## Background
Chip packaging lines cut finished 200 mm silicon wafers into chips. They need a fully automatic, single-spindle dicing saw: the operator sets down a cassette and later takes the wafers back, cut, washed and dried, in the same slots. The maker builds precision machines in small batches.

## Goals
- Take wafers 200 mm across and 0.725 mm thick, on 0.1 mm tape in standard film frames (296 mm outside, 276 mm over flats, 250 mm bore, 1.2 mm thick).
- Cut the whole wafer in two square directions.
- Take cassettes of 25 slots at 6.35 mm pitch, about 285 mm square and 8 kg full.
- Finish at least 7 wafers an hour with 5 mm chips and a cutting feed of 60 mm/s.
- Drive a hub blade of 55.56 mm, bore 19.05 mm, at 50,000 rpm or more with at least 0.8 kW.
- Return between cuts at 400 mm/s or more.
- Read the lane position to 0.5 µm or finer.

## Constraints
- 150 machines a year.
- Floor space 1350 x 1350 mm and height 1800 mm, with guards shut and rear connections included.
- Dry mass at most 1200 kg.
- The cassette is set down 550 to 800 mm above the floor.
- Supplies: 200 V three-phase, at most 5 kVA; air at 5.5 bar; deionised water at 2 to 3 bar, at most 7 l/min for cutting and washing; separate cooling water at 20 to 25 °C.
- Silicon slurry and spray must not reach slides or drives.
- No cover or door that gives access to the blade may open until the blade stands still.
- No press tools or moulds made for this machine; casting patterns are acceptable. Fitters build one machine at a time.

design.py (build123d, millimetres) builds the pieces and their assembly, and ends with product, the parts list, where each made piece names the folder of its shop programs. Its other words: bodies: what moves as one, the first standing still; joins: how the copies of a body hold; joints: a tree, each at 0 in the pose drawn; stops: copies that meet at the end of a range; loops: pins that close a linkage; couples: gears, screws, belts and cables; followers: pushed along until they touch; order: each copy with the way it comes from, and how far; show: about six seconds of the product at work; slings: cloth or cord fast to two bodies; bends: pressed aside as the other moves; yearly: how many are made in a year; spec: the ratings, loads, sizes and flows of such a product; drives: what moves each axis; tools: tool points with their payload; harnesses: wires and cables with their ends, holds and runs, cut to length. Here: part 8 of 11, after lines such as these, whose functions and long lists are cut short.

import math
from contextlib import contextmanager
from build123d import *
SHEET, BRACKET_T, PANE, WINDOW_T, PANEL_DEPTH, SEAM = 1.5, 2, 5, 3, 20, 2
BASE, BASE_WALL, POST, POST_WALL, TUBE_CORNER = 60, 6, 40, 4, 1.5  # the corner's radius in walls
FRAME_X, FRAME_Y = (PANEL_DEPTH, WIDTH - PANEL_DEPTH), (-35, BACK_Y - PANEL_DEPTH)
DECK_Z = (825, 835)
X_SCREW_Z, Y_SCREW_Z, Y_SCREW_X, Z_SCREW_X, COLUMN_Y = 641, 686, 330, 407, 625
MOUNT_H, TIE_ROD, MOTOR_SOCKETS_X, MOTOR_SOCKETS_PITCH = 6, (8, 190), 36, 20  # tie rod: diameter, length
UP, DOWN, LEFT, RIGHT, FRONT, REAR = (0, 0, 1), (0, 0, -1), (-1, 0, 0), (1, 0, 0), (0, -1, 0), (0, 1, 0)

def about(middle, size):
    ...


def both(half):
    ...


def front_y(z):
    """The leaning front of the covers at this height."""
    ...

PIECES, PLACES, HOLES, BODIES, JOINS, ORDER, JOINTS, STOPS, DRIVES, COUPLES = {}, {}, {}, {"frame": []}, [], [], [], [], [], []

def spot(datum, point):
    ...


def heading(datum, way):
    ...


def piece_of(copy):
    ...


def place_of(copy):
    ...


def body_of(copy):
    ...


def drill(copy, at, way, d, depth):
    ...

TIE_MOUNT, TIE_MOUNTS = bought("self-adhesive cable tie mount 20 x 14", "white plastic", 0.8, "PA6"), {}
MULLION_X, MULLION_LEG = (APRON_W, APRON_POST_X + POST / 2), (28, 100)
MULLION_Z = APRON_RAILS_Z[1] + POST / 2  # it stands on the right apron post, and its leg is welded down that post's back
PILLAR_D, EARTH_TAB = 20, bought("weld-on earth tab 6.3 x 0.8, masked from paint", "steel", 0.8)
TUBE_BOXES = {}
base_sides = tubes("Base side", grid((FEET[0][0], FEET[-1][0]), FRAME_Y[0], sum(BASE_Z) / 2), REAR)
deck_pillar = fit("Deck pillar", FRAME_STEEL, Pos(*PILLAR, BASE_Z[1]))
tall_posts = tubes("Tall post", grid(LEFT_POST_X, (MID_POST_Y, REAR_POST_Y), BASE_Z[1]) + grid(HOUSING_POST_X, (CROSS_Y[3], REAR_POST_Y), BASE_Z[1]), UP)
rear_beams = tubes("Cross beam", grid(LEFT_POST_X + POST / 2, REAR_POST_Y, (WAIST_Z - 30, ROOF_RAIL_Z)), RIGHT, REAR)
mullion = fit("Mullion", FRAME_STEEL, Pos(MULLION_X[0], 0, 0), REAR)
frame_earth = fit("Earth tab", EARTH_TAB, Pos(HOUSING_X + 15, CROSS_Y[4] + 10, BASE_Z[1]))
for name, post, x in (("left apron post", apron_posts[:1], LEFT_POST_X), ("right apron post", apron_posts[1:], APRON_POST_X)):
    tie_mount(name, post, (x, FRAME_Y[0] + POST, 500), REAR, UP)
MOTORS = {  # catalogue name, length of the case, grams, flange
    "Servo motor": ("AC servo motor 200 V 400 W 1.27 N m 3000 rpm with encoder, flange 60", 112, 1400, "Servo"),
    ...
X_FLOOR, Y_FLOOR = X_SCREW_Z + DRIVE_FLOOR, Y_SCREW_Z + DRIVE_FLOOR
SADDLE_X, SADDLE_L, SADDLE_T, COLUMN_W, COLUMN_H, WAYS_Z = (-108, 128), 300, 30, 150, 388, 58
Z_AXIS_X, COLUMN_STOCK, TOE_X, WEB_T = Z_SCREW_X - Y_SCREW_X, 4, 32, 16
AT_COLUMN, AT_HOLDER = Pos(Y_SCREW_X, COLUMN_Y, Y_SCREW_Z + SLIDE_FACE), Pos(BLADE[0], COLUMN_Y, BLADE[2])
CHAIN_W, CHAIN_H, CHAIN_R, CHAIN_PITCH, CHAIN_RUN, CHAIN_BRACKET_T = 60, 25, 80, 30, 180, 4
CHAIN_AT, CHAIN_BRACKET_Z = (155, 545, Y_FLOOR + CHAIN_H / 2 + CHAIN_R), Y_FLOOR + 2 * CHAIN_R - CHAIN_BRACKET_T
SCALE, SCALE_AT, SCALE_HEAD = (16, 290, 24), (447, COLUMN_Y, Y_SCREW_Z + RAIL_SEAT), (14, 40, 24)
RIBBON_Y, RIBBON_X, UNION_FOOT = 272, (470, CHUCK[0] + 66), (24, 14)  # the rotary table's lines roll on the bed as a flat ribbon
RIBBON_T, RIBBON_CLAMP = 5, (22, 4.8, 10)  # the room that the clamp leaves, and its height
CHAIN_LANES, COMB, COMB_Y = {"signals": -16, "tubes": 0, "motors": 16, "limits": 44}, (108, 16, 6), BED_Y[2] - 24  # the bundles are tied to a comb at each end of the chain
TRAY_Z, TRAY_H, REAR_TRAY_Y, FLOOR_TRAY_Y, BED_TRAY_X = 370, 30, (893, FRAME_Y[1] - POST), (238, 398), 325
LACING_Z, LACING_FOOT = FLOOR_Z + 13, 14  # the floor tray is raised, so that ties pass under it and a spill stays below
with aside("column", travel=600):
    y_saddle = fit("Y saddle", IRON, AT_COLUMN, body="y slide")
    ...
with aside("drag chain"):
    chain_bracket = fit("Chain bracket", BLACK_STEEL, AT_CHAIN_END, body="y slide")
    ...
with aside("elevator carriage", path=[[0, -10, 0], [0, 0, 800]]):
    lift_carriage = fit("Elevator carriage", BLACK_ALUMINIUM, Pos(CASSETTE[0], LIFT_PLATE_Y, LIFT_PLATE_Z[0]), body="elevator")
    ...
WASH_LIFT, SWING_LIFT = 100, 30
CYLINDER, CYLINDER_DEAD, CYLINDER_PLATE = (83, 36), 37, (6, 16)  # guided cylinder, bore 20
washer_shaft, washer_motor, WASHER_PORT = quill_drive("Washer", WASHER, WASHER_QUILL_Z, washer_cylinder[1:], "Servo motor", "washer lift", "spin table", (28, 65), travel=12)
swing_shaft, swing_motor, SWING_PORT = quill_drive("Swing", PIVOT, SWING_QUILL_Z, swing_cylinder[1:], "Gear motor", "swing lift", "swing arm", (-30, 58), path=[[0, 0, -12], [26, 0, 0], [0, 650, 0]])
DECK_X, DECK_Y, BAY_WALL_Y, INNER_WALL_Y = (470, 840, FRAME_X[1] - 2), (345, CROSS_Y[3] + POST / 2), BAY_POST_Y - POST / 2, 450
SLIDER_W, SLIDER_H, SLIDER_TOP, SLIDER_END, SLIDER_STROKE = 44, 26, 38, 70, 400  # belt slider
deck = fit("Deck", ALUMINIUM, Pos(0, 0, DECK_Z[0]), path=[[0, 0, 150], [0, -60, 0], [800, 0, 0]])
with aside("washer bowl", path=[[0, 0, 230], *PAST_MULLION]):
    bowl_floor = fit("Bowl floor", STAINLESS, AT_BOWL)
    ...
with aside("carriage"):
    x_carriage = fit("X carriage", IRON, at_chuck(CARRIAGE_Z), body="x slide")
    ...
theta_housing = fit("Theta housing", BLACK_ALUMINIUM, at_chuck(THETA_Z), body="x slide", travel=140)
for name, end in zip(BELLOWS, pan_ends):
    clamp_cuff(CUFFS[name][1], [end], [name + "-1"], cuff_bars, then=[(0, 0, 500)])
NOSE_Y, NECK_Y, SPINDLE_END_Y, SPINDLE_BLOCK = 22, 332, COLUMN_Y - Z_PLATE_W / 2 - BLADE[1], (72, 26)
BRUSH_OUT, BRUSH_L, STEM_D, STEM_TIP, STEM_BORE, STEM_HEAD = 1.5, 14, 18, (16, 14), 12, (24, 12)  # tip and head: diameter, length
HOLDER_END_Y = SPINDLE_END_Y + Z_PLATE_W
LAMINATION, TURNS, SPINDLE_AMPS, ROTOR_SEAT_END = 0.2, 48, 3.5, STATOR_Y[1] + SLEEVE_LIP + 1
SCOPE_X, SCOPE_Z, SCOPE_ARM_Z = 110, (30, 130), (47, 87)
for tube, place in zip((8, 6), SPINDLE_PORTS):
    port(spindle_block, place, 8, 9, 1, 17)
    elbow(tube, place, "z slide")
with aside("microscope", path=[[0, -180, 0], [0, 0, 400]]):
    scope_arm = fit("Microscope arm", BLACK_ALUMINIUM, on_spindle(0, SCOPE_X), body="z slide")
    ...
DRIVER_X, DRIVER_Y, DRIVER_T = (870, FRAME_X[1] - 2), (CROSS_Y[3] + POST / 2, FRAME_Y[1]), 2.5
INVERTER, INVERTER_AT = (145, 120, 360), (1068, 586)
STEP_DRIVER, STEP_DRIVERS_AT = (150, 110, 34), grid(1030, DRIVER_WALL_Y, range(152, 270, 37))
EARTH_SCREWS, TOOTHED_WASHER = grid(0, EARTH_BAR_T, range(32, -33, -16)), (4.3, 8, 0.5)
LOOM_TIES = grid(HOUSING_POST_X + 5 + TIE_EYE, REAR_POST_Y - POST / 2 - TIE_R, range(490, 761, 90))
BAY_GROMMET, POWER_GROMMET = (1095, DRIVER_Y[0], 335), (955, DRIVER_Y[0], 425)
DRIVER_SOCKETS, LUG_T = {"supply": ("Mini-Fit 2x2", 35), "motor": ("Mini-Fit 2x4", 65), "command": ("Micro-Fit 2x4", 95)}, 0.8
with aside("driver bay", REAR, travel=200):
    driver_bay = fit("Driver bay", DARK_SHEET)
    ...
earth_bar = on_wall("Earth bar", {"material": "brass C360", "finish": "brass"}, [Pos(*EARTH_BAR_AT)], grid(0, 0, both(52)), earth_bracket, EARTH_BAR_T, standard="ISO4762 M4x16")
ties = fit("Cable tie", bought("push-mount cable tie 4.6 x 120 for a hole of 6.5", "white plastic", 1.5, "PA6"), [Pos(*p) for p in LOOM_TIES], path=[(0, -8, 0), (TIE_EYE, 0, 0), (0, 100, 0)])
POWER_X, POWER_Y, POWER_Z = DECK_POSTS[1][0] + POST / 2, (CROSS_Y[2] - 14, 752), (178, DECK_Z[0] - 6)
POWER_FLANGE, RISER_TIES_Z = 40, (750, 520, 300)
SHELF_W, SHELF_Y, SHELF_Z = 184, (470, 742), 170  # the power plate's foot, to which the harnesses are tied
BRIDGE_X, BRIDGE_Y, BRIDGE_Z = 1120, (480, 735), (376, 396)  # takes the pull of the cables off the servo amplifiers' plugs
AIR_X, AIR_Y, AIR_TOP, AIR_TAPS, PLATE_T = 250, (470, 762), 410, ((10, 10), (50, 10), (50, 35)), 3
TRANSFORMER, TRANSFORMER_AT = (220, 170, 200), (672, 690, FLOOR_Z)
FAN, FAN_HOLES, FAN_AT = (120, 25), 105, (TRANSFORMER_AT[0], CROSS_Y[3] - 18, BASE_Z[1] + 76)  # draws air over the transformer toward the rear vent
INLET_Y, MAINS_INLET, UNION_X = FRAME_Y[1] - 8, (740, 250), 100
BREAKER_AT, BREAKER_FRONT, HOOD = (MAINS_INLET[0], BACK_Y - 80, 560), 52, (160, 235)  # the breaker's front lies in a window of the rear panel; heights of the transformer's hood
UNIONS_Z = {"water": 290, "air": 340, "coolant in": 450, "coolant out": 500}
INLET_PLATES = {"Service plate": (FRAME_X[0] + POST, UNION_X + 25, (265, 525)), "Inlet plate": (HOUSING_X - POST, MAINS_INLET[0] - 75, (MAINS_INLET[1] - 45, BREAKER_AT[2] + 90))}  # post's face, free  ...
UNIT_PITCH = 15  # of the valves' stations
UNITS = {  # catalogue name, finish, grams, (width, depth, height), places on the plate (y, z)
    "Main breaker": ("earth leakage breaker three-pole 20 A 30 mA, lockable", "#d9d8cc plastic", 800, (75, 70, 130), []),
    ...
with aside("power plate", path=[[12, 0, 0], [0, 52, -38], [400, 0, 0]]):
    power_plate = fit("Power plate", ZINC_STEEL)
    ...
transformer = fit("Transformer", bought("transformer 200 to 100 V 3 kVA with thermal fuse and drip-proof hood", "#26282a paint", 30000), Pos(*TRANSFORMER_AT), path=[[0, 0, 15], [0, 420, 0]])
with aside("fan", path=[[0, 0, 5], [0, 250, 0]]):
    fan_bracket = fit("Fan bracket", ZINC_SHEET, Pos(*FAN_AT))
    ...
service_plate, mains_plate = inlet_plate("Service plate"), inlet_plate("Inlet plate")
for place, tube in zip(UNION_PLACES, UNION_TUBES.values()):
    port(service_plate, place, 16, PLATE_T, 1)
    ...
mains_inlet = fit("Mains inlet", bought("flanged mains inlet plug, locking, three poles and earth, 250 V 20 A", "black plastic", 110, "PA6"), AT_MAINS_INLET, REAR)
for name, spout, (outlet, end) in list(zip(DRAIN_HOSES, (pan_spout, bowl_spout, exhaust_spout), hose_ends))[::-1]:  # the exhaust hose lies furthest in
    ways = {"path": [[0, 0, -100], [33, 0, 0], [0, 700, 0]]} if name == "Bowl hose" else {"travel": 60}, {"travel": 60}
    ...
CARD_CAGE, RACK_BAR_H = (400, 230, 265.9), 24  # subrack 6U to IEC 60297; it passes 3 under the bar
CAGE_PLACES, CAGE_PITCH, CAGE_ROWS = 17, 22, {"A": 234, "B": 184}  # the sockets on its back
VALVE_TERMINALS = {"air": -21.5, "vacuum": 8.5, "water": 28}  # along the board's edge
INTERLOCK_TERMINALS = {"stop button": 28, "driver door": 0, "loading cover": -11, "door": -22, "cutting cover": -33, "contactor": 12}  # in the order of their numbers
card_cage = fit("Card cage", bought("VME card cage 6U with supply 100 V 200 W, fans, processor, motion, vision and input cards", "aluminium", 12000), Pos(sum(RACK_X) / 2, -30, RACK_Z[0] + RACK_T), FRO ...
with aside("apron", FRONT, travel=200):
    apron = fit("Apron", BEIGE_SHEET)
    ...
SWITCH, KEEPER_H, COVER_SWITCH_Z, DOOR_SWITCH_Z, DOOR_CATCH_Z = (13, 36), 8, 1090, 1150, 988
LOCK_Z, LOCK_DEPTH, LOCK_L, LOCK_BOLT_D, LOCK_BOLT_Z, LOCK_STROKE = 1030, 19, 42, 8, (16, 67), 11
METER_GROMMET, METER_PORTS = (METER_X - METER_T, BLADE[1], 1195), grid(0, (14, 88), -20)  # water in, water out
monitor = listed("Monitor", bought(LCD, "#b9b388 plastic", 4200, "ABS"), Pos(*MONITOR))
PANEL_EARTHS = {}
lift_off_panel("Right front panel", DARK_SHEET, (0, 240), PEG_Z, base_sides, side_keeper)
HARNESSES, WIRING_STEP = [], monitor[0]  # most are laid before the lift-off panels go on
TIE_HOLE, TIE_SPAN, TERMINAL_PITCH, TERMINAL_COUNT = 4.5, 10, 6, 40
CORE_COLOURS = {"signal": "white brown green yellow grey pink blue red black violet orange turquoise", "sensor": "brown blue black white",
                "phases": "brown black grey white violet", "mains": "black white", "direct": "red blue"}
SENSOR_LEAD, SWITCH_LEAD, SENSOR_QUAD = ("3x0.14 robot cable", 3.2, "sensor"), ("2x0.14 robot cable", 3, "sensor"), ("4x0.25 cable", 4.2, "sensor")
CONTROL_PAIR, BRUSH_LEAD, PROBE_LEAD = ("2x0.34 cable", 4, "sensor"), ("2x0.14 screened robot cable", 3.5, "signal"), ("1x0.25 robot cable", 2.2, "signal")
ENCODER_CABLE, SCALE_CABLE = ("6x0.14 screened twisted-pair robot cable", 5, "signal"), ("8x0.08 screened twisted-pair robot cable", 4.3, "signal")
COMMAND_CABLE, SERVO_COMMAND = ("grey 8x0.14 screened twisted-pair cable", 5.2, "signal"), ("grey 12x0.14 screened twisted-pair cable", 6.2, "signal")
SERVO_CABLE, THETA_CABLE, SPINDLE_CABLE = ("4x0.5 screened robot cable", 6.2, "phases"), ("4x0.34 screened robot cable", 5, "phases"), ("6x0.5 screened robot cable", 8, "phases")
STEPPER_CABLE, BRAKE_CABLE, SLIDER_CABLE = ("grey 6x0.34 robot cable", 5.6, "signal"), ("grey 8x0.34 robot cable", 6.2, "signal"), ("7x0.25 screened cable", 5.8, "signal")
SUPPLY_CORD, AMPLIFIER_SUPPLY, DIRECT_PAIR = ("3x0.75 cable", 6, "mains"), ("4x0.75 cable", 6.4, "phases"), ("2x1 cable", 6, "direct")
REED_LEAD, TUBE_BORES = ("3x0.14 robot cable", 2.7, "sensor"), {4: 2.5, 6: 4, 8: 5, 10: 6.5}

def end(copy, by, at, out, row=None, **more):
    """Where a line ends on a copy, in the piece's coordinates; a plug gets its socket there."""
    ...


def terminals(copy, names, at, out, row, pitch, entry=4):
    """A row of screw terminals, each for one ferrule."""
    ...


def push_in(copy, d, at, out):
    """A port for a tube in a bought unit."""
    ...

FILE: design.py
def on_nipple(place):
    nipple = min((f"{name}-{k + 1}" for name in ("Barb 4 M5", "Elbow barb") for k in range(len(PLACES[name]))), key=lambda c: (place_of(c).position - place.position).length)
    return {"on": nipple, "by": "fitting", "at": list(spot(place, (0, 0, 2))), "out": list(heading(place, UP))}


def on_elbow(copy):
    return end(copy, "fitting", (0, 29, 17), REAR)


def on_union(name):
    copy = next(c for c in BODIES["frame"] if c.startswith("Bulkhead union") and place_of(c).position.Z == UNIONS_Z[name])
    return end(copy, "fitting", (0, 0, -6), DOWN)


def on_meter(number, outlet):
    return end(f"Flow meter-{number}", "fitting", (*METER_PORTS[outlet][:2], -24), DOWN)


def on_lift(copy, rod_side):
    stroke = WASH_LIFT if copy.startswith("Long") else SWING_LIFT
    return end(copy, "fitting", (CYLINDER[0] / 2 + 4, 0, -10 if rod_side else 10 - stroke - CYLINDER_DEAD), RIGHT)


def lift_switches(copy):
    return end(copy, "M5 3", (CYLINDER[0] / 2, 10, -34), RIGHT)


def on_sensor(number):
    return end(f"Limit sensor-{number}", "lead", (0, -32, 0), FRONT)


def on_motor(copy, by, side=0, **more):
    return end(copy, by, (MOTOR_SOCKETS_X, side * MOTOR_SOCKETS_PITCH / 2, 12 - MOTORS[piece_of(copy)][1]), RIGHT, **more)


def on_slider(number):
    return end(f"Belt slider-{number}", "M12 8", (SLIDER_W / 2 + 44, SLIDER_STROKE + SLIDER_END - 1, 15), REAR)


def face_of(copy, x, z):
    return x, UNITS[piece_of(copy)][3][1], z


def on_unit(copy, by, x, z, **more):
    return end(copy, by, face_of(copy, x, z), REAR, UP, **more)


def on_amplifier(number, name):
    by, x, z = {"command": ("D-sub 15", -14, 52), "encoder": ("D-sub 9", 14, -12), "supply": ("pluggable 5.08 4", 14, -58), "motor": ("pluggable 5.08 4", -14, -58)}[name]
    return on_unit(f"Servo amplifier-{number}", by, x, z, keyed=f"coding pins and sleeve: amplifier {number} {name}", fitted_in_place=True)


def on_station(copy, number, row=1, d=4):
    """A port in the upper or lower row of a valve block."""
    w, _, h = UNITS[piece_of(copy)][3]
    return push_in(copy, d, face_of(copy, UNIT_PITCH * (number - (w // UNIT_PITCH + 1) / 2), row * (h / 2 - 10)), REAR)


def on_strip(tier, first, count):
    """Terminals of the strip's upper tier A or lower tier B, counted from the front."""
    at = face_of("Terminal strip-1", TERMINAL_PITCH * ((TERMINAL_COUNT - count) / 2 + 1 - first), 10 if tier == "A" else -10)
    return terminals("Terminal strip-1", " ".join(f"{tier}{first + k}" for k in range(count)), at, REAR, LEFT, TERMINAL_PITCH)


def on_inverter(names, x, y):
    return terminals("Spindle inverter-1", names, (x, y, -INVERTER[2] / 2 - 14), DOWN, RIGHT, TERMINAL_PITCH)


def on_driver(number, name):
    by, y = DRIVER_SOCKETS[name]
    return end(f"Stepper driver-{number}", by, (STEP_DRIVER[0] / 2 + 6, y, 0), RIGHT, REAR, keyed=f"length of its branch and sleeve: driver {number}", fitted_in_place=True)


def on_cage(row, number, by):
    """A socket on the card cage's back, in its upper row A or lower row B, counted from the left. Its plug goes on once the cable is threaded."""
    at = (CAGE_PITCH * (number - (CAGE_PLACES + 1) / 2), CARD_CAGE[1], CAGE_ROWS[row])
    return end(card_cage[0], by, at, REAR, UP, keyed=f"blocked cavity and sleeve: {row}{number}", fitted_in_place=True)


def on_board(name, terminal="controller"):
    order = ["controller", *{"Valve": VALVE_TERMINALS, "Interlock": INTERLOCK_TERMINALS, "Sensing": ["spindle and chuck"]}[name]]
    return {"board": name + " board-1", "ref": f"J{order.index(terminal) + 1}"}


def on_earth_bar(number):
    x, y, z = EARTH_SCREWS[number - 1]
    return end(earth_bar[0], "ring M4", (x, y + TOOTHED_WASHER[2], z), LEFT, REAR)


def on_tab(copy):
    return end(copy, "spade 6.3", (0, 0, 10), UP, RIGHT)


def tie(copy, face, normal, along, wall=0):
    """A cable tie holds the bundle on this point of a face. It goes round the piece, or through two holes in a wall so thick."""
    for side in both(TIE_SPAN / 2) if wall else ():
        drill(copy, Vector(face) + Vector(normal).cross(Vector(along)).normalized() * side, -Vector(normal), TIE_HOLE, wall)
    return {"tie": copy, "face": Vector(face), "normal": Vector(normal), "along": list(along)}


def round_tube(copy, side, station, shift=0):
    """On that side of a frame tube, so far along the machine's axis."""
    box = TUBE_BOXES[copy]
    along = tuple(int(high - low > BASE) for low, high in box)
    return tie(copy, [station if a else span[s > 0] if s else sum(span) / 2 + shift for span, a, s in zip(box, along, side)], side, along)


def at_corner(copy, side, corner, z):
    """On that side of a post that a panel lies against: the tie goes through two holes, round the corner between them."""
    middle = Vector(*[sum(span) / 2 for span in TUBE_BOXES[copy][:2]], z)
    for face, toward in ((side, corner), (corner, side)):
        drill(copy, middle + Vector(face) * POST / 2 + Vector(toward) * (POST / 2 - TIE_SPAN), -Vector(face), 6, POST_WALL)
    return tie(copy, middle + Vector(side) * POST / 2 + Vector(corner) * (POST / 2 - 6), side, UP)


def round_rod(copy, d, side, z):
    x, y, _ = place_of(copy).position + Vector(side) * d / 2
    return tie(copy, (x, y, z), side, UP)


def on_mount(name):
    copy = TIE_MOUNTS[name]
    place = place_of(copy)
    return tie(copy, spot(place, (0, 0, MOUNT_H)), heading(place, UP), heading(place, RIGHT))


def lane(tray_name, across_at, *stations):
    """Ties along a tray, each named for the tray and its station."""
    copy, z, wall, along = {"floor": ("Floor tray-1", LACING_Z, SHEET, RIGHT), "rear": ("Rear tray-1", TRAY_Z, SHEET, RIGHT), "bed": ("Bed tray-1", TRAY_Z, SHEET, REAR),
                            "side": (power_plate[0], SHELF_Z, PLATE_T, REAR)}[tray_name]
    return {f"{tray_name}{s}": tie(copy, (s, across_at, z + wall) if along == RIGHT else (across_at, s, z + wall), UP, along, wall) for s in stations}


def on_bridge(y, outside=True):
    """On the tie bridge under the servo amplifiers: signals outside, power inside."""
    return tie("Tie bridge-1", (BRIDGE_X - (0 if outside else PLATE_T), y, sum(BRIDGE_Z) / 2), RIGHT if outside else LEFT, UP, PLATE_T)


def on_bridge_leg(x):
    return tie("Tie bridge-1", (x, BRIDGE_Y[1], sum(BRIDGE_Z) / 2), REAR, UP, PLATE_T)


def on_plate(name, side, y, z, along):
    return tie(name + " plate-1", ({"Power": POWER_X, "Air": AIR_X}[name] + PLATE_T * (side == RIGHT), y, z), side, along, PLATE_T)


def on_flange(z):
    return tie("Power plate-1", (POWER_X + POWER_FLANGE - 12, POWER_Y[1], z), REAR, RIGHT, PLATE_T)


def on_bay_side(y, z):
    return tie(driver_bay[0], (DRIVER_X[1] - DRIVER_T, y, z), LEFT, UP, DRIVER_T)


def on_deck(x, y, along):
    return tie(deck[0], (x, y, DECK_Z[1]), UP, along, DECK_Z[1] - DECK_Z[0])


def on_inner_wall(y, z, along):
    return tie("Inner wall-1", (DECK_X[0] + SHEET, y, z), RIGHT, along, SHEET)


def on_web(y, z):
    return tie(y_column[0], (Y_SCREW_X + SADDLE_X[1] - WEB_T, y, z), LEFT, UP, WEB_T)


def on_edge(copy, face, normal, along, thick):
    """On the edge of a plate so thick; the tie goes through a hole near it."""
    across = Vector(normal).cross(Vector(along))
    drill(copy, Vector(face) - Vector(normal) * 6 - across * thick / 2, across, TIE_HOLE, thick)
    return tie(copy, face, normal, along)


def on_mullion(z):
    foot, waist = FRAME_Y[0] + POST + MULLION_LEG[0], front_y(max(z, LOCK_Z)) + 39
    y = foot + (waist - foot) * min(1, (z - MULLION_Z) / (LOCK_Z - MULLION_Z))
    return on_edge(mullion[0], (sum(MULLION_X) / 2, round(y), z), REAR, UP, MULLION_X[1] - MULLION_X[0])


def chain_ends(name):
    """The ties at the drag chain's fixed and moving end."""
    x, (low, high) = CHAIN_AT[0] + CHAIN_LANES[name], about(CHAIN_AT[2], 2 * CHAIN_R)
    return {"comb": {"tie": "Tie comb-1", "at": [x, COMB_Y, low], "along": list(FRONT)},
            "chain": {"tie": drag_chain[0], "at": [x, CHAIN_AT[1] + CHAIN_RUN + COMB[1] / 2, high], "along": list(FRONT)}}


def fork(at, along):
    return {"at": list(at), "along": list(along)}


def flat(hold, row):
    return {**hold, "row": list(row)}


def cable(sort, first, second, nets, amps=0.01, tag=""):
    """Its cores take the next free pins at both ends. A net that begins with _ gets the tag before it; amps: one number for all cores, or one for each."""
    kind, d, colours = sort
    nets, colours = [tag + net if net[0] == "_" else net for net in nets.split()], iter(CORE_COLOURS[colours].split())
    amps = amps if isinstance(amps, tuple) else [amps] * len(nets)
    return {"kind": kind, "d": d, "from": first, "to": second, "cores": [[net, "green-yellow", 0] if net == "PE" else [net, next(colours), a] for net, a in zip(nets, amps)]}


def wires(size, d, first, second, nets, colours, amps=0):
    return [{"wire": size, "d": d, "from": first, "to": second, "cores": [[net, colour, 0 if net == "PE" else amps]]} for net, colour in zip(nets.split(), colours.split())]


def earth(first, second, mm2=2.5):
    return wires(f"{mm2} mm2", {2.5: 3.7, 4: 4.3}[mm2], first, second, "PE", "green-yellow")[0]


def tube(d, first, second, colour="blue"):
    return {"kind": f"{colour} PU hose {d}x{TUBE_BORES[d]}", "d": d, "from": first, "to": second}


def sensor(first, second, tag):
    return cable(SENSOR_LEAD, first, second, "+24V GND " + tag)


def encoder(first, second, tag):
    return cable(ENCODER_CABLE, first, second, "_5V _0V _DATA+ _DATA- _CLOCK+ _CLOCK-", (0.15, 0.15, *[0.02] * 4), tag)


def stepper(first, second, tag, brake=False):
    return cable(BRAKE_CABLE if brake else STEPPER_CABLE, first, second, "_A _B _C _D _E" + " _BRAKE+ _BRAKE-" * brake + " PE", (*[1.4] * 5, 0.3, 0.3, 0), tag)


def small_stepper(first, second, tag, amps):
    return cable(SLIDER_CABLE, first, second, "_A+ _A- _B+ _B- +24V GND _HOME", (*[amps] * 4, *[0.01] * 3), tag)


def lock_cable(number):
    return cable(SENSOR_QUAD, f"lock{number}", f"release{number}", "_COIL GND _BOLT1 _BOLT2", (0.25, 0.25, 0.01, 0.01), f"LOCK{number}")


def covered(cover, *via):
    return {"via": list(via), "cover": cover}


def dressed(*via):
    return {"via": list(via), "dressed": True}


def in_arm_cover(*via):
    return {"via": list(via), "in": "Arm cover-1"}


def in_chain():
    return {"via": ["comb", round(COMB_Y - CHAIN_AT[1] + math.pi * CHAIN_R + CHAIN_RUN + COMB[1] / 2), "chain"], "chain": True}


def fitting_order(steps):
    return [copy for step in steps for copy in (fitting_order(step["steps"]) if "group" in step else step["put"])]


def harness(name, ends, holds, lines, runs, after=WIRING_STEP):
    """Numbers the pins, lays each tied bundle on its face, and puts off what is held or plugged on pieces that come later."""
    links, squares, taken, order = {}, {}, dict.fromkeys(ends, 0), fitting_order(ORDER)
    for via in runs:
        stops = [stop for stop in (via["via"] if isinstance(via, dict) else via) if isinstance(stop, str)]
        for a, b in zip(stops, stops[1:]):
            links.setdefault(a, []).append(b)
            links.setdefault(b, []).append(a)

    def way(at, goal, before=None):
        return [at] if at == goal else next(([at, *rest] for step in links[at] if step != before and (rest := way(step, goal, at))), None)

    def host(key):
        item = {**ends, **holds}[key]
        return next((item[word] for word in ("on", "board", "tie", "by") if item.get(word) in order), None)

    def next_pin(key):
        taken[key] += 1
        return list(ends[key]["pins"])[taken[key] - 1] if "pins" in ends[key] else str(taken[key] + ends[key].get("skip", 0))

    for line in lines:
        stops = way(line["from"], line["to"])
        for span in map(frozenset, zip(stops, stops[1:])):
            squares.setdefault(span, []).append(line["d"] ** 2)
        for core in line.get("cores", ()):
            core[1:1] = next_pin(line["from"]), next_pin(line["to"])
    for via in [via for via in runs if not isinstance(via, dict)]:  # three lines or more are tied together, except where they flex
        places = [k for k, stop in enumerate(via) if isinstance(stop, str)]
        runs.remove(via)
        for leg in (via[a:b + 1] for a, b in zip(places, places[1:])):
            fixed = len({body_of(host(key)) if host(key) else {**ends, **holds}[key].get("body", "frame") for key in (leg[0], leg[-1])}) == 1
            runs.append(covered("ties", *leg) if fixed and len(squares[frozenset((leg[0], leg[-1]))]) > 2 else leg)
    for key, hold in holds.items():
        if "face" in hold:
            sizes = max((sizes for span, sizes in squares.items() if key in span), key=sum)
            thick = math.sqrt(max(sizes)) if "row" in hold or len(sizes) == 1 else 1.2 * math.sqrt(sum(sizes))
            hold["at"] = [round(v, 1) for v in hold.pop("face") + hold.pop("normal") * (thick / 2 + 0.5)]
    for key, item in {**ends, **holds}.items():
        if order.index(after) < order.index(host(key) or after) <= order.index(WIRING_STEP):
            item.setdefault("after", WIRING_STEP)
    HARNESSES.append({"name": name, "after": after, "ends": {key: {word: v for word, v in item.items() if word != "skip"} for key, item in ends.items()}, "holds": holds, "runs": runs,
                      "wires": [[net, f"{line['from']}.{a}", f"{line['to']}.{b}", f"{line['wire']} {colour}", amps] for line in lines if "wire" in line for net, a, b, colour, amps in line["cores"]],
                      "cables": [line for line in lines if "kind" in line]})


def single(name, a, b, line, via, **more):
    """One cable or tube from end a to end b, short enough to need no hold."""
    harness(name, {"a": a, "b": b}, {}, [line], [via], **more)


def on_copy(copy, *point):
    return spot(place_of(copy), point)


VALVES, EJECTORS, WATER_VALVES, FILTERS, STANDSTILL = "Valve manifold-1", "Ejector block-1", "Water valves-1", "Air filter set-1", "Standstill monitor-1"
WATER, LEFT_RISER_Z = "brown", (1050, 780, 520, 260)

# ---------------------------------------------------------------- mains, earth and supplies
# Fuses in the terminal strip: inverter, transformer and the switched 100 V 10 A; the card cage's 24 V 8 A; each servo amplifier 6.3 A;
# power supply, the card cage's 100 V and each stepper driver 4 A; guard locks 2 A; monitor and fan 1 A. The card cage limits each sensor supply to 0.5 A.
harness("Mains inlet",
        {"inlet": terminals(mains_inlet[0], "X Y Z", (8, 0, -30), DOWN, REAR, 11, 5), "breaker": terminals("Main breaker-1", "1 3 5", (0, 27, 65), UP, RIGHT, 22, 7)},
        {f"plate{z}": tie(mains_plate[0], (INLET_PLATES["Inlet plate"][1] + 14, INLET_Y - PLATE_T, z), FRONT, UP, PLATE_T) for z in (360, 620)},
        wires("4 mm2", 4.3, "inlet", "breaker", "L1_IN L2_IN L3_IN", "brown black grey", 11.5),
        [covered("sleeve", "inlet", 152, [720, 915, 279], "plate360", 263, [679, 955, 490], "plate620", 101, [709, 955, 657], "breaker")])
harness("Mains feed",  # the grey cable that hangs in the driver bay
        {"breaker": terminals("Main breaker-1", "2 4 6", (0, 36, -65), DOWN, RIGHT, 22, 7), "filter": terminals("Mains filter-1", "L1 L2 L3", face_of("Mains filter-1", 15, 50), REAR, RIGHT, 13, 6)},
        {"plate": tie(mains_plate[0], (BREAKER_AT[0] + 10, INLET_Y - PLATE_T, 380), FRONT, UP, PLATE_T), "post": on_mount("housing post"), "flange": on_flange(740)},
        [cable(("grey 3x6 cable", 14, "phases"), "breaker", "filter", "L1_BREAKER L2_BREAKER L3_BREAKER", 11.5)],
        [["breaker", 111, "plate", 735, [819, 911, 267], [867, 967, 446], [884, 947, 626], "post", 135, "flange", 215, [1038, 706, 740], "filter"]])
single("Inlet earth", terminals(mains_inlet[0], "G", (-11, 0, -30), DOWN, REAR, 11, 5), on_earth_bar(2), earth("a", "b", 4), ["a", 170, "b"])
single("Frame earth", on_earth_bar(5), on_tab(frame_earth[0]), earth("a", "b", 4), ["a", 63, "b"])
single("Door earth", on_earth_bar(3), on_tab(PANEL_EARTHS["Driver door"]), earth("a", "b"), ["a", 269, [825, 879, 204], [843, 885, 153], "b"])  # each panel's wire is long enough to be pulled off its tab with the panel lifted away
single("Rear panel earth", on_earth_bar(4), on_tab(PANEL_EARTHS["Rear lower panel"]), earth("a", "b"), ["a", 324, [766, 858, 185], [730, 884, 158], "b"])
single("Side panel earth", on_strip("A", 40, 1), on_tab(PANEL_EARTHS["Right rear panel"]), earth("a", "b"), ["a", 345, [1106, 782, 232], "b"])
harness("Filter output",
        {"filter": terminals("Mains filter-1", "L1' L2' L3' PE", face_of("Mains filter-1", -25, -50), REAR, RIGHT, 13, 6), "strip": on_strip("A", 33, 4)},
        {"leg": on_bridge_leg(1045)},
        [*wires("4 mm2", 4.3, "filter", "strip", "L1 L2 L3", "brown black grey", 11.5), earth("filter", "strip", 4)],
        [covered("sleeve", "filter", 305, [1051, 743, 558], "leg", 211, [1036, 734, 310], "strip")])
harness("Contactor",
        {"poles": on_strip("A", 22, 6), "fused": on_strip("A", 28, 4), "earth": on_strip("A", 32, 1), "pole4": on_strip("B", 37, 2), "bar": on_earth_bar(1), "inverter": on_inverter("R S T PE", -34, 32),
         "line": terminals("Contactor-1", "1 3 5 7", (-5, 48, 30), UP, RIGHT, 10, 6), "load": terminals("Contactor-1", "2 4 6 8", (-5, 60, -22), REAR, RIGHT, 10, 6)},
        {"leg": on_bridge_leg(1010), "bay": fork((POWER_GROMMET[0] + 2, DRIVER_Y[0] + 2, POWER_GROMMET[2] - 5), REAR)},
        [*wires("4 mm2", 4.3, "poles", "line", "L1 L2 L3", "brown black grey", 9), *wires("4 mm2", 4.3, "poles", "load", "T1 T2 T3", "brown black grey", 9),
         *wires("1.5 mm2", 3, "pole4", "line", "L100_FUSED", "red", 5.6), *wires("1.5 mm2", 3, "pole4", "load", "T100", "red", 5.6), earth("earth", "bar", 4),
         *wires("1.5 mm2", 3, "fused", "inverter", "INVERTER_R INVERTER_S INVERTER_T PE", "brown black grey green-yellow", 4.4)],
        [covered("ties", "poles", 235, [1015, 659, 252], "leg", 142, [997, 762, 416], "bay"), ["fused", 209, [1003, 712, 279], "leg"], ["earth", 204, "leg"], ["pole4", 206, [1007, 737, 323], "leg"],
         covered("sleeve", "bay", 82, "line"), covered("sleeve", "bay", 187, [963, 904, 399], [961, 947, 326], "load"), covered("sleeve", "bay", 132, [995, 888, 372], "inverter"),
         ["bay", 242, [892, 915, 314], "bar"]])
for number, first, via in ((1, 1, ["a", 292, [1093, 502, 346], "b"]), (2, 13, ["a", 293, [1093, 579, 346], "b"]), (3, 18, ["a", 301, [1092, 638, 345], "b"])):
    single(f"Amplifier {number} supply", on_strip("A", first, 4), on_amplifier(number, "supply"), cable(AMPLIFIER_SUPPLY, "a", "b", "_R _S _T PE", 1.5, f"AMP{number}"), via)
single("Power supply input", on_strip("A", 9, 3), terminals("Power supply-1", "L N PE", face_of("Power supply-1", 56, -20), REAR, LEFT, 8), cable(SUPPLY_CORD, "a", "b", "SUPPLY_L2 SUPPLY_L3 PE", 1.2), ["a", 140, [1041, 543, 266], "b"])
single("Power supply output", terminals("Power supply-1", "V+ V-", face_of("Power supply-1", 82, 0), REAR, LEFT, 8), on_strip("B", 6, 2), cable(("2x2.5 cable", 8, "direct"), "a", "b", "+24V_BUS GND", 7.5), ["a", 185, [1052, 519, 275], "b"])
harness("Transformer",
        {"primary": terminals(transformer[0], "200 0 PE", (10, 18, TRANSFORMER[2] - 7), REAR, RIGHT, 10), "secondary": terminals(transformer[0], "100 N", (44, 18, TRANSFORMER[2] - 7), REAR, RIGHT, 10),
         "fuses": on_strip("A", 37, 3), "bus": on_strip("B", 39, 2)},
        {"flange": on_flange(270)},
        [cable(("3x1.5 cable", 7.5, "phases"), "fuses", "primary", "TRANSFORMER_L1 TRANSFORMER_L2 PE", 4.2), cable(("2x4 cable", 9.5, "mains"), "secondary", "bus", "L100 N100", 8)],
        [["primary", 297, [725, 760, 309], [810, 760, 263], "flange", 118, [991, 733, 245], "fuses"], ["secondary", 269, [769, 773, 276], "flange"], ["flange", 138, [998, 740, 237], "bus"]])
harness("Rack supply",
        {"mains": on_strip("B", 31, 3), "direct": on_strip("B", 1, 2), "loop": on_strip("B", 3, 2),
         "inlet": {**on_cage("B", 17, "C13"), "fitted_in_place": False}, "cage": on_cage("B", 16, "Mini-Fit 2x1"), "board": on_board("Interlock", "driver door")},
        {**lane("side", 1000, 600), **lane("floor", 346, 900, 780), "gap": fork((975, 440, 180), REAR)},
        [cable(SUPPLY_CORD, "mains", "inlet", "CAGE_L100 N100 PE", 2), cable(DIRECT_PAIR, "direct", "cage", "+24V_CAGE GND", 6), cable(CONTROL_PAIR, "board", "loop", "LOOP1 LOOP2", 0.03)],
        [["mains", 98, "side600", 163, "gap", 139, "floor900", 121, "floor780", 256, [699, 317, 232], "inlet"], ["direct", 75, [985, 477, 192], "gap"], ["loop", 78, "gap"],
         ["floor780", 281, [684, 295, 239], "cage"], ["floor780", 195, "board"]])
harness("Fan",
        {"fan": end(fan[0], "lead", (FAN[0] / 2, -12, -30), RIGHT), "strip": on_strip("B", 11, 2)},
        {"flange": on_flange(198), **lane("side", 965, 640)},
        [cable(CONTROL_PAIR, "fan", "strip", "+24V_FAN GND", 0.17)],
        [["fan", 213, "flange", 142, [965, 747, 194], "side640", 107, [980, 563, 197], "strip"]])

harness("Steppers",  # the drivers' supplies, the elevator's and the swing arm's motors, and the switches of both panels
        {**{f"fuse{n}": on_strip("B", 16 + 3 * n, 3) for n in range(1, 5)}, **{f"supply{n}": on_driver(n, "supply") for n in range(1, 5)}, "out1": on_driver(1, "motor"), "out2": on_driver(2, "motor"),
         "panel": end("Guard switch-4", "lead", (0, SWITCH[1] / 2, 6), REAR), "door": end("Guard switch-5", "lead", (0, SWITCH[1] / 2, 6), REAR), "loop1": on_strip("B", 13, 2), "loop2": on_strip("B", 15, 2),
         "elevator": on_motor("Brake motor-2", "M17 8"), "swing": on_motor("Gear motor-1", "M12 power 6", 1, exit=list(DOWN)), "encoder": on_motor("Gear motor-1", "M8 6", -1, exit=list(DOWN)),
         "quill": on_nipple(SWING_PORT), "ejector": on_station(EJECTORS, 3), "cage": on_cage("B", 10, "D-sub 9")},
        {**lane("side", 1024, 495, 730), "wall": on_bay_side(895, 300), "sill": on_bay_side(964, 190), "rod": round_rod("Tie rod-2", TIE_ROD[0], FRONT, 375),
         **lane("floor", 371, 720, 475, 250), "turn": lane("floor", 359, 890)["floor890"]},
        [*[cable(SUPPLY_CORD, f"fuse{n}", f"supply{n}", f"DRIVER{n}_L100 N100 PE", 1.4) for n in range(1, 5)], stepper("out2", "elevator", "ELEVATOR", True), stepper("out1", "swing", "SWING"),
         encoder("cage", "encoder", "SWING"), tube(4, "quill", "ejector"), cable(CONTROL_PAIR, "panel", "loop1", "LOOP1 PANELS", 0.03), cable(CONTROL_PAIR, "door", "loop2", "PANELS LOOP2", 0.03)],
        [["side495", 236, "side730", 313, [1087, 832, 326], [1111, 875, 337], "wall", 165, "supply1"], ["wall", 129, [1151, 886, 216], "supply2"], ["wall", 94, "supply3"], ["wall", 57, "supply4"],
         ["wall", 167, "out1"], ["wall", 131, "out2"], ["wall", 150, [1152, 915, 262], [1156, 955, 232], "sill", 202, [1090, 974, 155], "door"],
         ["fuse1", 157, "side730"], ["fuse2", 139, "side730"], ["fuse3", 123, "side730"], ["fuse4", 109, "side730"], ["loop1", 193, "side730"], ["loop2", 179, [1016, 674, 184], "side730"],
         ["side730", 187, [1081, 766, 171], "panel"], ["elevator", 238, [1141, 387, 248], [1065, 459, 193], "side495"],
         ["swing", 75, "rod", 335, [850, 372, 235], "floor720", 246, "floor475", 226, "floor250", 412, [195, 425, 147], "ejector"], ["encoder", 86, "rod"], ["quill", 243, "rod"],
         ["floor720", 330, [584, 331, 233], "cage"], ["floor720", 248, [701, 337, 145], [762, 328, 163], "turn", 204, [987, 455, 175], "side495"]])
harness("Inverter",  # its braking resistor, and the standstill monitor's view of the motor
        {"brake": on_inverter("P B TH1 TH2", -2, 32), "sense": on_inverter("U2 V2 W2", 8, 58),
         "resistor": end("Brake resistor-1", "lead", (-10, 10, -65), DOWN), "monitor": on_unit(STANDSTILL, "pluggable 5.08 3", -12, 30)},
        {"plate600": on_plate("Power", RIGHT, 690, 598, REAR), "plate520": on_plate("Power", RIGHT, 731, 540, UP), "bay": fork((POWER_GROMMET[0] + 1, DRIVER_Y[0] + 8, POWER_GROMMET[2] + 8), REAR)},
        [cable(("4x0.75 silicone cable", 6.4, "phases"), "resistor", "brake", "DC+ BRAKE CUTOUT1 CUTOUT2", (0.9, 0.9, 0.01, 0.01)), cable(("3x0.5 cable", 5.4, "phases"), "sense", "monitor", "_U _V _W", tag="SPINDLE")],
        [["resistor", 201, "plate600", 80, "plate520", 206, [959, 749, 471], "bay", 180, [973, 895, 407], [1038, 892, 361], "brake"], ["monitor", 256, [1055, 594, 683], "plate600"],
         ["bay", 179, [966, 884, 421], [1053, 904, 364], "sense"]])

# ---------------------------------------------------------------- motors
harness("Motor loom",  # the black loom on the rear post
        {"inverter": on_inverter("U V W PTC1 PTC2 PE", -28, 58), "out3": on_driver(3, "motor"), "out4": on_driver(4, "motor"), "fuse": on_strip("B", 34, 3),
         "spindle": end("Motor socket-1", "push-pull 6", (0, 0, 1.5), UP, exit=list(DOWN)),
         "y": on_motor("Stepper motor-1", "M12 power 6"), "z": on_motor("Brake motor-1", "M17 8"), "monitor": end(monitor[0], "C13", (110, 56, -60), REAR, RIGHT)},
        {"wall": on_bay_side(925, 305), "leg": on_bridge_leg(975), "loom": fork((940, 940, 395), LEFT), **{f"tie{k}": {"by": copy, "at": list(at), "along": list(UP)} for k, (copy, at) in enumerate(zip(ties, LOOM_TIES), 1)},
         **{f"beam{x}": round_tube(rear_beams[0], DOWN, x) for x in (690, 520, 280)}, **{f"post{z}": round_tube(tall_posts[2], REAR, z, 8) for z in (920, 1120)}, **chain_ends("motors"),
         "saddle": tie(y_saddle[0], spot(AT_COLUMN, (-38, 75, SADDLE_T)), UP, REAR, SADDLE_T), "edge": on_mount("Z plate's edge"), "web": on_web(733, 830), "column": on_mount("column")},
        [cable(SPINDLE_CABLE, "inverter", "spindle", "_U _V _W _PTC1 _PTC2 PE", (*[SPINDLE_AMPS] * 3, 0.01, 0.01, 0), "SPINDLE"), stepper("out3", "z", "Z", True), stepper("out4", "y", "Y"),
         cable(SUPPLY_CORD, "fuse", "monitor", "MONITOR_L100 N100 PE", 0.3)],
        [["out3", 100, "wall", 250, [997, 938, 390], "loom"], ["out4", 64, "wall"], ["inverter", 317, [1041, 901, 311], [995, 957, 298], [988, 966, 362], "loom"],
         ["fuse", 212, "leg", 250, [948, 818, 428], [953, 937, 397], "loom"], covered("conduit 19", "loom", 141, "tie1", 91, "tie2", 91, "tie3", 91, "tie4"),
         covered("sleeve", "tie4", 208, [783, 937, 832], "beam690", 172, [605, 963, 839], "beam520", 242, [361, 963, 839], "beam280", 269, [188, 958, 755], "comb"), ["beam520", 216, "y"],
         ["tie4", 184, "post920", 201, "post1120", 438, [668, 861, 1231], "monitor"], in_chain(), ["chain", 221, [226, 786, 791], "saddle", 300, [300, 570, 765], "edge", 70, "spindle"],
         ["chain", 317, [201, 769, 820], [380, 747, 789], "web", 242, "column", 156, [413, 738, 1184], "z"]])
harness("X servo",
        {"motor": on_motor("Servo motor-1", "M12 power 4", -1), "encoder": on_motor("Servo motor-1", "M12 8", 1), "power": on_amplifier(1, "motor"), "feedback": on_amplifier(1, "encoder")},
        {"post": on_mount("left bed post"), **lane("floor", 296, 230, 450, 660, 850, 1020), **lane("side", 1078, 490), "inside": on_bridge(534, False), "outside": on_bridge(506)},
        [cable(SERVO_CABLE, "power", "motor", "_U _V _W PE", 2.6, "X"), encoder("feedback", "encoder", "X")],
        [["motor", 330, [55, 280, 593], [64, 202, 439], "post", 318, "floor230", 221, "floor450", 211, "floor660", 191, "floor850", 171, "floor1020", 234, [1069, 322, 147], "side490",
          242, [1084, 532, 202], "inside", 70, "power"], ["encoder", 345, [41, 276, 603], [61, 199, 448], "post"], ["side490", 240, [1085, 527, 203], "outside", 111, [1124, 506, 462], "feedback"]])
harness("Rotary table",  # its lines are bonded side by side where they roll on the bed
        {"motor": end(theta_motor[0], "lead", (0, 53, 23), REAR), "probe": end(lead_bush[0], "lead", (0, 0, -2), DOWN),
         **{name: {**on_nipple(place), "after": lead_bush[0]} for name, place in zip(("vacuum", "air"), UNION_PORTS)}, "ejector": on_station(EJECTORS, 1), "valve": on_station(VALVES, 1),
         "power": on_amplifier(2, "motor"), "feedback": on_amplifier(2, "encoder"), "board": {**on_board("Sensing", "spindle and chuck"), "skip": 2}},
        {**{name: {"by": f"Ribbon clamp-{n}", "at": list(on_copy(f"Ribbon clamp-{n}", 0, 0, RIBBON_T / 2)), "along": list(RIGHT), "row": list(REAR)} for n, name in enumerate(("bed", "carriage"), 1)},
         **{f"pillar{z}": round_rod(deck_pillar[0], PILLAR_D, FRONT, z) for z in (480, 260)}, **lane("floor", 312, 270, 370, 620, 820, 1000), **lane("side", 1046, 520),
         "inside": on_bridge(614, False), "outside": on_bridge(586), "valves": fork((140, 450, 185), REAR), "ribbon": flat(fork((RIBBON_X[0] - 50, RIBBON_Y, X_FLOOR + 9), LEFT), REAR)},
        [cable(THETA_CABLE, "motor", "power", "_U _V _W PE", 2.2, "THETA"), tube(4, "vacuum", "ejector"), tube(4, "air", "valve"), cable(PROBE_LEAD, "probe", "board", "CHUCK"), encoder("motor", "feedback", "THETA")],
        [["motor", 107, [703, 258, 720], "carriage"], ["vacuum", 139, [696, 255, 696], "carriage"], ["air", 137, [698, 257, 696], "carriage"], ["probe", 144, [700, 258, 695], "carriage"],
         covered("bonded", "carriage", 470, [818, 272, 657], [760, 272, 612], "bed", 51, "ribbon"),
         ["ribbon", 358, [393, 309, 650], [493, 326, 625], "pillar480", 221, "pillar260", 207, "floor620", 201, "floor820", 181, "floor1000", 254, [1068, 383, 166], "side520",
          259, [1076, 592, 247], "inside", 69, "power"], ["side520", 255, [1071, 576, 226], "outside", 111, [1124, 586, 462], "feedback"],
         ["pillar260", 217, [475, 358, 230], [419, 265, 238], "board"], ["pillar260", 226, "floor370", 101, "floor270", 206, [189, 367, 165], "valves", 72, "valve"], ["valves", 242, "ejector"]],
        after=theta_housing[0])
harness("Washer",
        {"motor": on_motor("Servo motor-2", "M12 power 4", -1, exit=list(DOWN)), "encoder": on_motor("Servo motor-2", "M12 8", 1, exit=list(DOWN)), "quill": on_nipple(WASHER_PORT),
         "jet": end(jet_case[0], "lead", (0, 15, -20), REAR), "power": on_amplifier(3, "motor"), "feedback": on_amplifier(3, "encoder"), "ejector": on_station(EJECTORS, 2), "cage": on_cage("B", 9, "D-sub 9")},
        {"rod": round_rod("Tie rod-1", TIE_ROD[0], LEFT, 412), "loop": on_plate("Power", LEFT, 565, 440, UP), "back": on_plate("Power", LEFT, 640, 505, REAR), "flange": on_flange(505),
         "top": on_plate("Power", LEFT, 731, 660, UP), "high": on_plate("Power", LEFT, 640, 450, REAR), "middle": on_plate("Power", LEFT, 520, 386, UP), "low": on_plate("Power", LEFT, 520, 252, UP), **lane("floor", 359, 640, 380, 230)},
        [cable(SERVO_CABLE, "power", "motor", "_U _V _W PE", 2.6, "WASHER"), encoder("feedback", "encoder", "WASHER"), tube(4, "quill", "ejector"), small_stepper("jet", "cage", "JET", 0.8)],
        [["motor", 76, "rod", 420, [803, 565, 295], "loop", 111, "back", 164, [884, 736, 505], "flange", 265, [1109, 728, 471], "power"], ["encoder", 84, "rod"],
         ["quill", 236, [712, 574, 470], "rod"], ["flange", 271, [1038, 718, 524], [1125, 694, 514], "feedback"],
         ["loop", 110, [905, 543, 455], "middle", 135, "low", 366, [793, 391, 160], "floor640", 261, "floor380", 151, "floor230", 405, [177, 412, 147], "ejector"],
         ["jet", 286, [722, 726, 695], [867, 736, 709], "top", 251, [900, 704, 499], "high", 154, [897, 554, 437], "middle"], ["floor640", 294, "cage"]])

# ---------------------------------------------------------------- controller
for board_name, socket, nets, amps, via in (
        ("Valve", on_cage("B", 5, "Micro-Fit 2x3"), "GND DATA0 CLOCK LATCH OFF +24V_IN", 0.9, covered("ties", "a", 106, "b")),
        ("Sensing", on_cage("B", 13, "Micro-Fit 2x2"), "GND TOUCH BRUSHES +24V_IN", 0.05, covered("ties", "a", 108, "b")),
        ("Interlock", on_cage("A", 17, "Micro-Fit 2x2"), "GND STOP_SEEN GUARDS_SEEN +24V_IN", 0.3, covered("ties", "a", 167, [721, 243, 268], "b"))):
    ground, *signals, plus = nets.split()
    harness(board_name + " board link", {"a": socket, "b": on_board(board_name)}, {},
            [*wires("AWG22", 1.6, "a", "b", ground, "blue", amps), *wires("AWG22", 1.6, "a", "b", " ".join(signals), "white grey violet orange", 0.01), *wires("AWG22", 1.6, "a", "b", plus, "red", amps)], [via])
harness("Servo commands",
        {**{f"cage{n}": on_cage("A", 12 + n, "D-sub 15") for n in (1, 2, 3)}, **{f"amp{n}": on_amplifier(n, "command") for n in (1, 2, 3)},
         "release": on_cage("A", 16, "D-sub 9"), "monitor": on_unit(STANDSTILL, "pluggable 3.81 6", -12, -25), "fuse": on_strip("B", 9, 2)},
        {"rack": fork((720, 290, 290), DOWN), **lane("floor", 280, 820, 1040), **lane("side", 1093, 500), **{f"bridge{n}": on_bridge(454 + 80 * n) for n in (1, 2, 3)}, "bridge": on_bridge(569)},
        [*[cable(SERVO_COMMAND, f"cage{n}", f"amp{n}", "_PULSE+ _PULSE- _SIGN+ _SIGN- _INDEX+ _INDEX- _ON _RESET _READY _ALARM +24V GND", 0.02, f"AMP{n}") for n in (1, 2, 3)],
         cable(SENSOR_QUAD, "release", "monitor", "RELEASE GND AT_REST LOCKED"), cable(CONTROL_PAIR, "fuse", "monitor", "+24V_LOCKS GND", 0.9)],
        [["cage1", 207, [647, 292, 358], "rack", 199, [766, 296, 167], "floor820", 221, "floor1040", 258, [1099, 338, 161], "side500", 238, [1099, 542, 206], "bridge1",
          181, [1133, 534, 519], "amp1"], ["cage2", 181, [656, 285, 355], "rack"], ["cage3", 165, [673, 286, 355], "rack"], ["release", 134, "rack"],
         ["side500", 258, "bridge2", 181, [1133, 614, 519], "amp2"], ["side500", 305, "bridge3", 181, [1133, 694, 519], "amp3"],
         ["side500", 232, [1109, 556, 289], "bridge", 307, [1101, 572, 525], "monitor"], ["fuse", 260, [1065, 550, 273], "bridge"]])
harness("Driver commands",
        {**{f"cage{n}": on_cage("A", 5 + n, "D-sub 9") for n in range(1, 6)}, **{f"driver{n}": on_driver(n, "command") for n in range(1, 5)},
         "inverter": end("Spindle inverter-1", "Micro-Fit 2x4", (10, 100, -INVERTER[2] / 2), DOWN, RIGHT), "slider": on_slider(1), "motor": on_cage("A", 11, "D-sub 9"),
         "motors": on_cage("A", 12, "Mini-Fit 2x1"), "contact": terminals("Contactor-1", "13 14", (27, 48, 14), RIGHT, UP, 10), "coil": terminals("Contactor-1", "A1 A2", (27, 48, -12), RIGHT, UP, 10), "board": on_board("Interlock", "contactor")},
        {"rack": fork((410, 320, 385), LEFT), **lane("bed", 335, 400, 620, 830), **lane("rear", 926, 430, 620, 790), "wall": on_bay_side(952, 305), "wall500": on_bay_side(930, 500), "wall780": on_bay_side(930, 780),
         "bay": fork((1030, 965, 335), RIGHT)},
        [*[cable(COMMAND_CABLE, f"cage{n}", f"driver{n}", "_PULSE+ _PULSE- _SIGN+ _SIGN- _ALARM _FREE +24V GND", (*[0.02] * 6, 0.3, 0.3), f"DRIVER{n}") for n in range(1, 5)],
         cable(COMMAND_CABLE, "cage5", "inverter", "_SPEED+ _SPEED- _RUN _RESET _AT_SPEED _ALARM +24V GND", 0.02, "INVERTER"), small_stepper("motor", "slider", "GRIPPER", 1.2),
         cable(("2x0.75 cable", 5.5, "sensor"), "motors", "contact", "+24V_FUSED +24V_MOTORS", 3.2), cable(CONTROL_PAIR, "board", "coil", "COIL GND", 0.2)],
        [["cage2", 109, [437, 307, 380], "rack", 142, [342, 334, 385], "bed400", 221, "bed620", 211, "bed830", 171, [343, 906, 386], "rear430", 191, "rear620", 171, "rear790",
          251, [854, 933, 381], "bay", 154, [1135, 955, 336], "wall", 173, "driver1"], ["cage1", 110, [440, 301, 378], "rack"], ["cage3", 119, "rack"], ["cage4", 133, "rack"], ["cage5", 150, "rack"],
         ["motor", 169, "rack"], ["motors", 197, [490, 291, 380], "rack"], ["board", 385, [640, 265, 180], [560, 320, 270], "rack"],
         ["wall", 136, "driver2"], ["wall", 99, "driver3"], ["wall", 64, "driver4"], ["bay", 90, "inverter"], ["bay", 120, [1051, 938, 339], "contact"], ["bay", 113, [1047, 945, 330], "coil"],
         ["bay", 242, [1130, 949, 380], "wall500", 281, "wall780", 125, [1123, 925, 833], "slider"]])
harness("Video",
        {"cage": on_cage("A", 4, "D-sub 9"), "monitor": end(monitor[0], "D-sub 9", (75, 56, -60), REAR, RIGHT)},  # VGA has 15 pins in this shell
        {**lane("bed", 322, 370, 600, 850), **lane("rear", 907, 450, 730), **{f"post{z}": round_tube(tall_posts[2], REAR, z, -8) for z in (500, 780, 1100)}},
        [{"kind": "grey VGA cable, screened", "d": 6, "from": "cage", "to": "monitor", "amps": 0.05}],
        [["cage", 152, "bed370", 231, "bed600", 251, "bed850", 163, [353, 901, 378], "rear450", 281, "rear730", 175, [779, 900, 401], "post500", 281, "post780", 321, "post1100",
          450, [652, 858, 1241], "monitor"]])
harness("Head sensors",  # all that rides on Y and Z, and the Y axis's limits
        {"vision": on_cage("A", 1, "D-sub 9"), "counter": on_cage("A", 2, "D-sub 15"), "inputs": on_cage("A", 3, "Micro-Fit 2x7"), "board": on_board("Sensing", "spindle and chuck"),
         "camera": end("Camera-1", "M8 6", (0, 0, 44), UP, exit=list(REAR)), "lamp": end("Objective-1", "lead", (0, 21, -19), REAR), "scale": end(scale_head[0], "lead", (-SCALE_HEAD[0] / 2, 0, -5), LEFT),
         "brushes": {**end("Brush stem-1", "push-pull 2", (0, HOLDER_END_Y + STEM_HEAD[1] + 24, 0), REAR), "drawn": "Brush socket-1"}, **{f"limit{n}": on_sensor(n) for n in (3, 4, 5, 6)}},
        {**lane("bed", 310, 385, 580, 815), **lane("rear", 925, 220), **chain_ends("signals"), "plate": on_mount("Z plate"), "web": on_web(712, 850), "bed": on_mount("bed"),
         "heel": tie(y_saddle[0], spot(AT_COLUMN, (-10, 135, SADDLE_T)), UP, RIGHT, SADDLE_T), "limits": tie("Tie comb-1", (CHAIN_AT[0] + CHAIN_LANES["limits"], COMB_Y, Y_FLOOR + COMB[2]), UP, REAR), "saddle": tie(y_saddle[0], spot(AT_COLUMN, (44, 115, 0)), DOWN, REAR, SADDLE_T),
         "foot": tie("Microscope foot-1", on_copy(scope_arm[0], -44, SPINDLE_END_Y - 20, SCOPE_ARM_Z[0] + 8), FRONT, RIGHT),
         "neck": tie(scope_arm[0], on_copy(scope_arm[0], 0, 56, SCOPE_ARM_Z[1]), UP, REAR),
         "over": tie("Microscope foot-1", on_copy(scope_arm[0], -44, SPINDLE_END_Y - 14, SCOPE_ARM_Z[1]), UP, RIGHT), **{f"under{y}": tie(scope_arm[0], on_copy(scope_arm[0], 0, y, SCOPE_ARM_Z[0]), DOWN, REAR) for y in (56, 345)}},
        [cable(("6x0.14 screened twisted-pair robot cable", 5, "signal"), "vision", "camera", "_12V _0V _VIDEO+ _VIDEO- _SYNC+ _SYNC-", (0.2, 0.2, *[0.02] * 4), "CAMERA"),
         cable(SCALE_CABLE, "scale", "counter", "_5V _0V _A+ _A- _B+ _B- _Z+ _Z-", (0.1, 0.1, *[0.02] * 6), "SCALE"), cable(SWITCH_LEAD, "lamp", "inputs", "LAMP+ LAMP-", 0.13), cable(BRUSH_LEAD, "brushes", "board", "FEED BRUSH"),
         *[sensor(f"limit{n}", "inputs", tag) for n, tag in enumerate(("Y_FRONT", "Y_REAR", "Z_UP", "Z_DOWN"), 3)]],
        [["vision", 152, "bed385", 196, "bed580", 236, "bed815", 183, [306, 902, 384], "rear220", 355, [157, 933, 441], [140, 936, 614], "comb"], ["counter", 155, "bed385"],
         ["inputs", 186, "bed385"], ["board", 263, [323, 331, 371], "bed385"],
         ["rear220", 326, [191, 925, 412], [190, 925, 506], [198, 905, 657], "limits", 244, [193, 810, 663], "bed", 240, [197, 577, 666], [202, 437, 709], "limit3"], ["limits", 106, "limit4"],
         in_chain(),
         ["chain", 370, [235, 805, 905], "plate", 177, [342, 552, 1011], "over"], in_arm_cover("over", 343, [413, 516, 1010], [429, 310, 1013], "neck"),
         ["neck", 137, [425, 191, 1024], [425, 193, 1093], "camera"], ["plate", 199, [344, 528, 980], "foot", 56, [410, 520, 961], "under345"], in_arm_cover("under345", 290, "under56"),
         ["under56", 53, "lamp"], ["chain", 275, [225, 795, 870], "brushes"], ["chain", 223, [184, 777, 799], "heel", 141, [358, 789, 747], [372, 786, 723], "saddle", 140, "scale"],
         ["heel", 170, [384, 740, 783], "web", 158, "limit5"], ["web", 95, "limit6"]])
RELEASES = {f"release{n}": on_unit(STANDSTILL, "pluggable 3.81 4", 12, 26 * (n - 2), keyed=f"coding pins: lock {n}", fitted_in_place=True) for n in (1, 2, 3)}
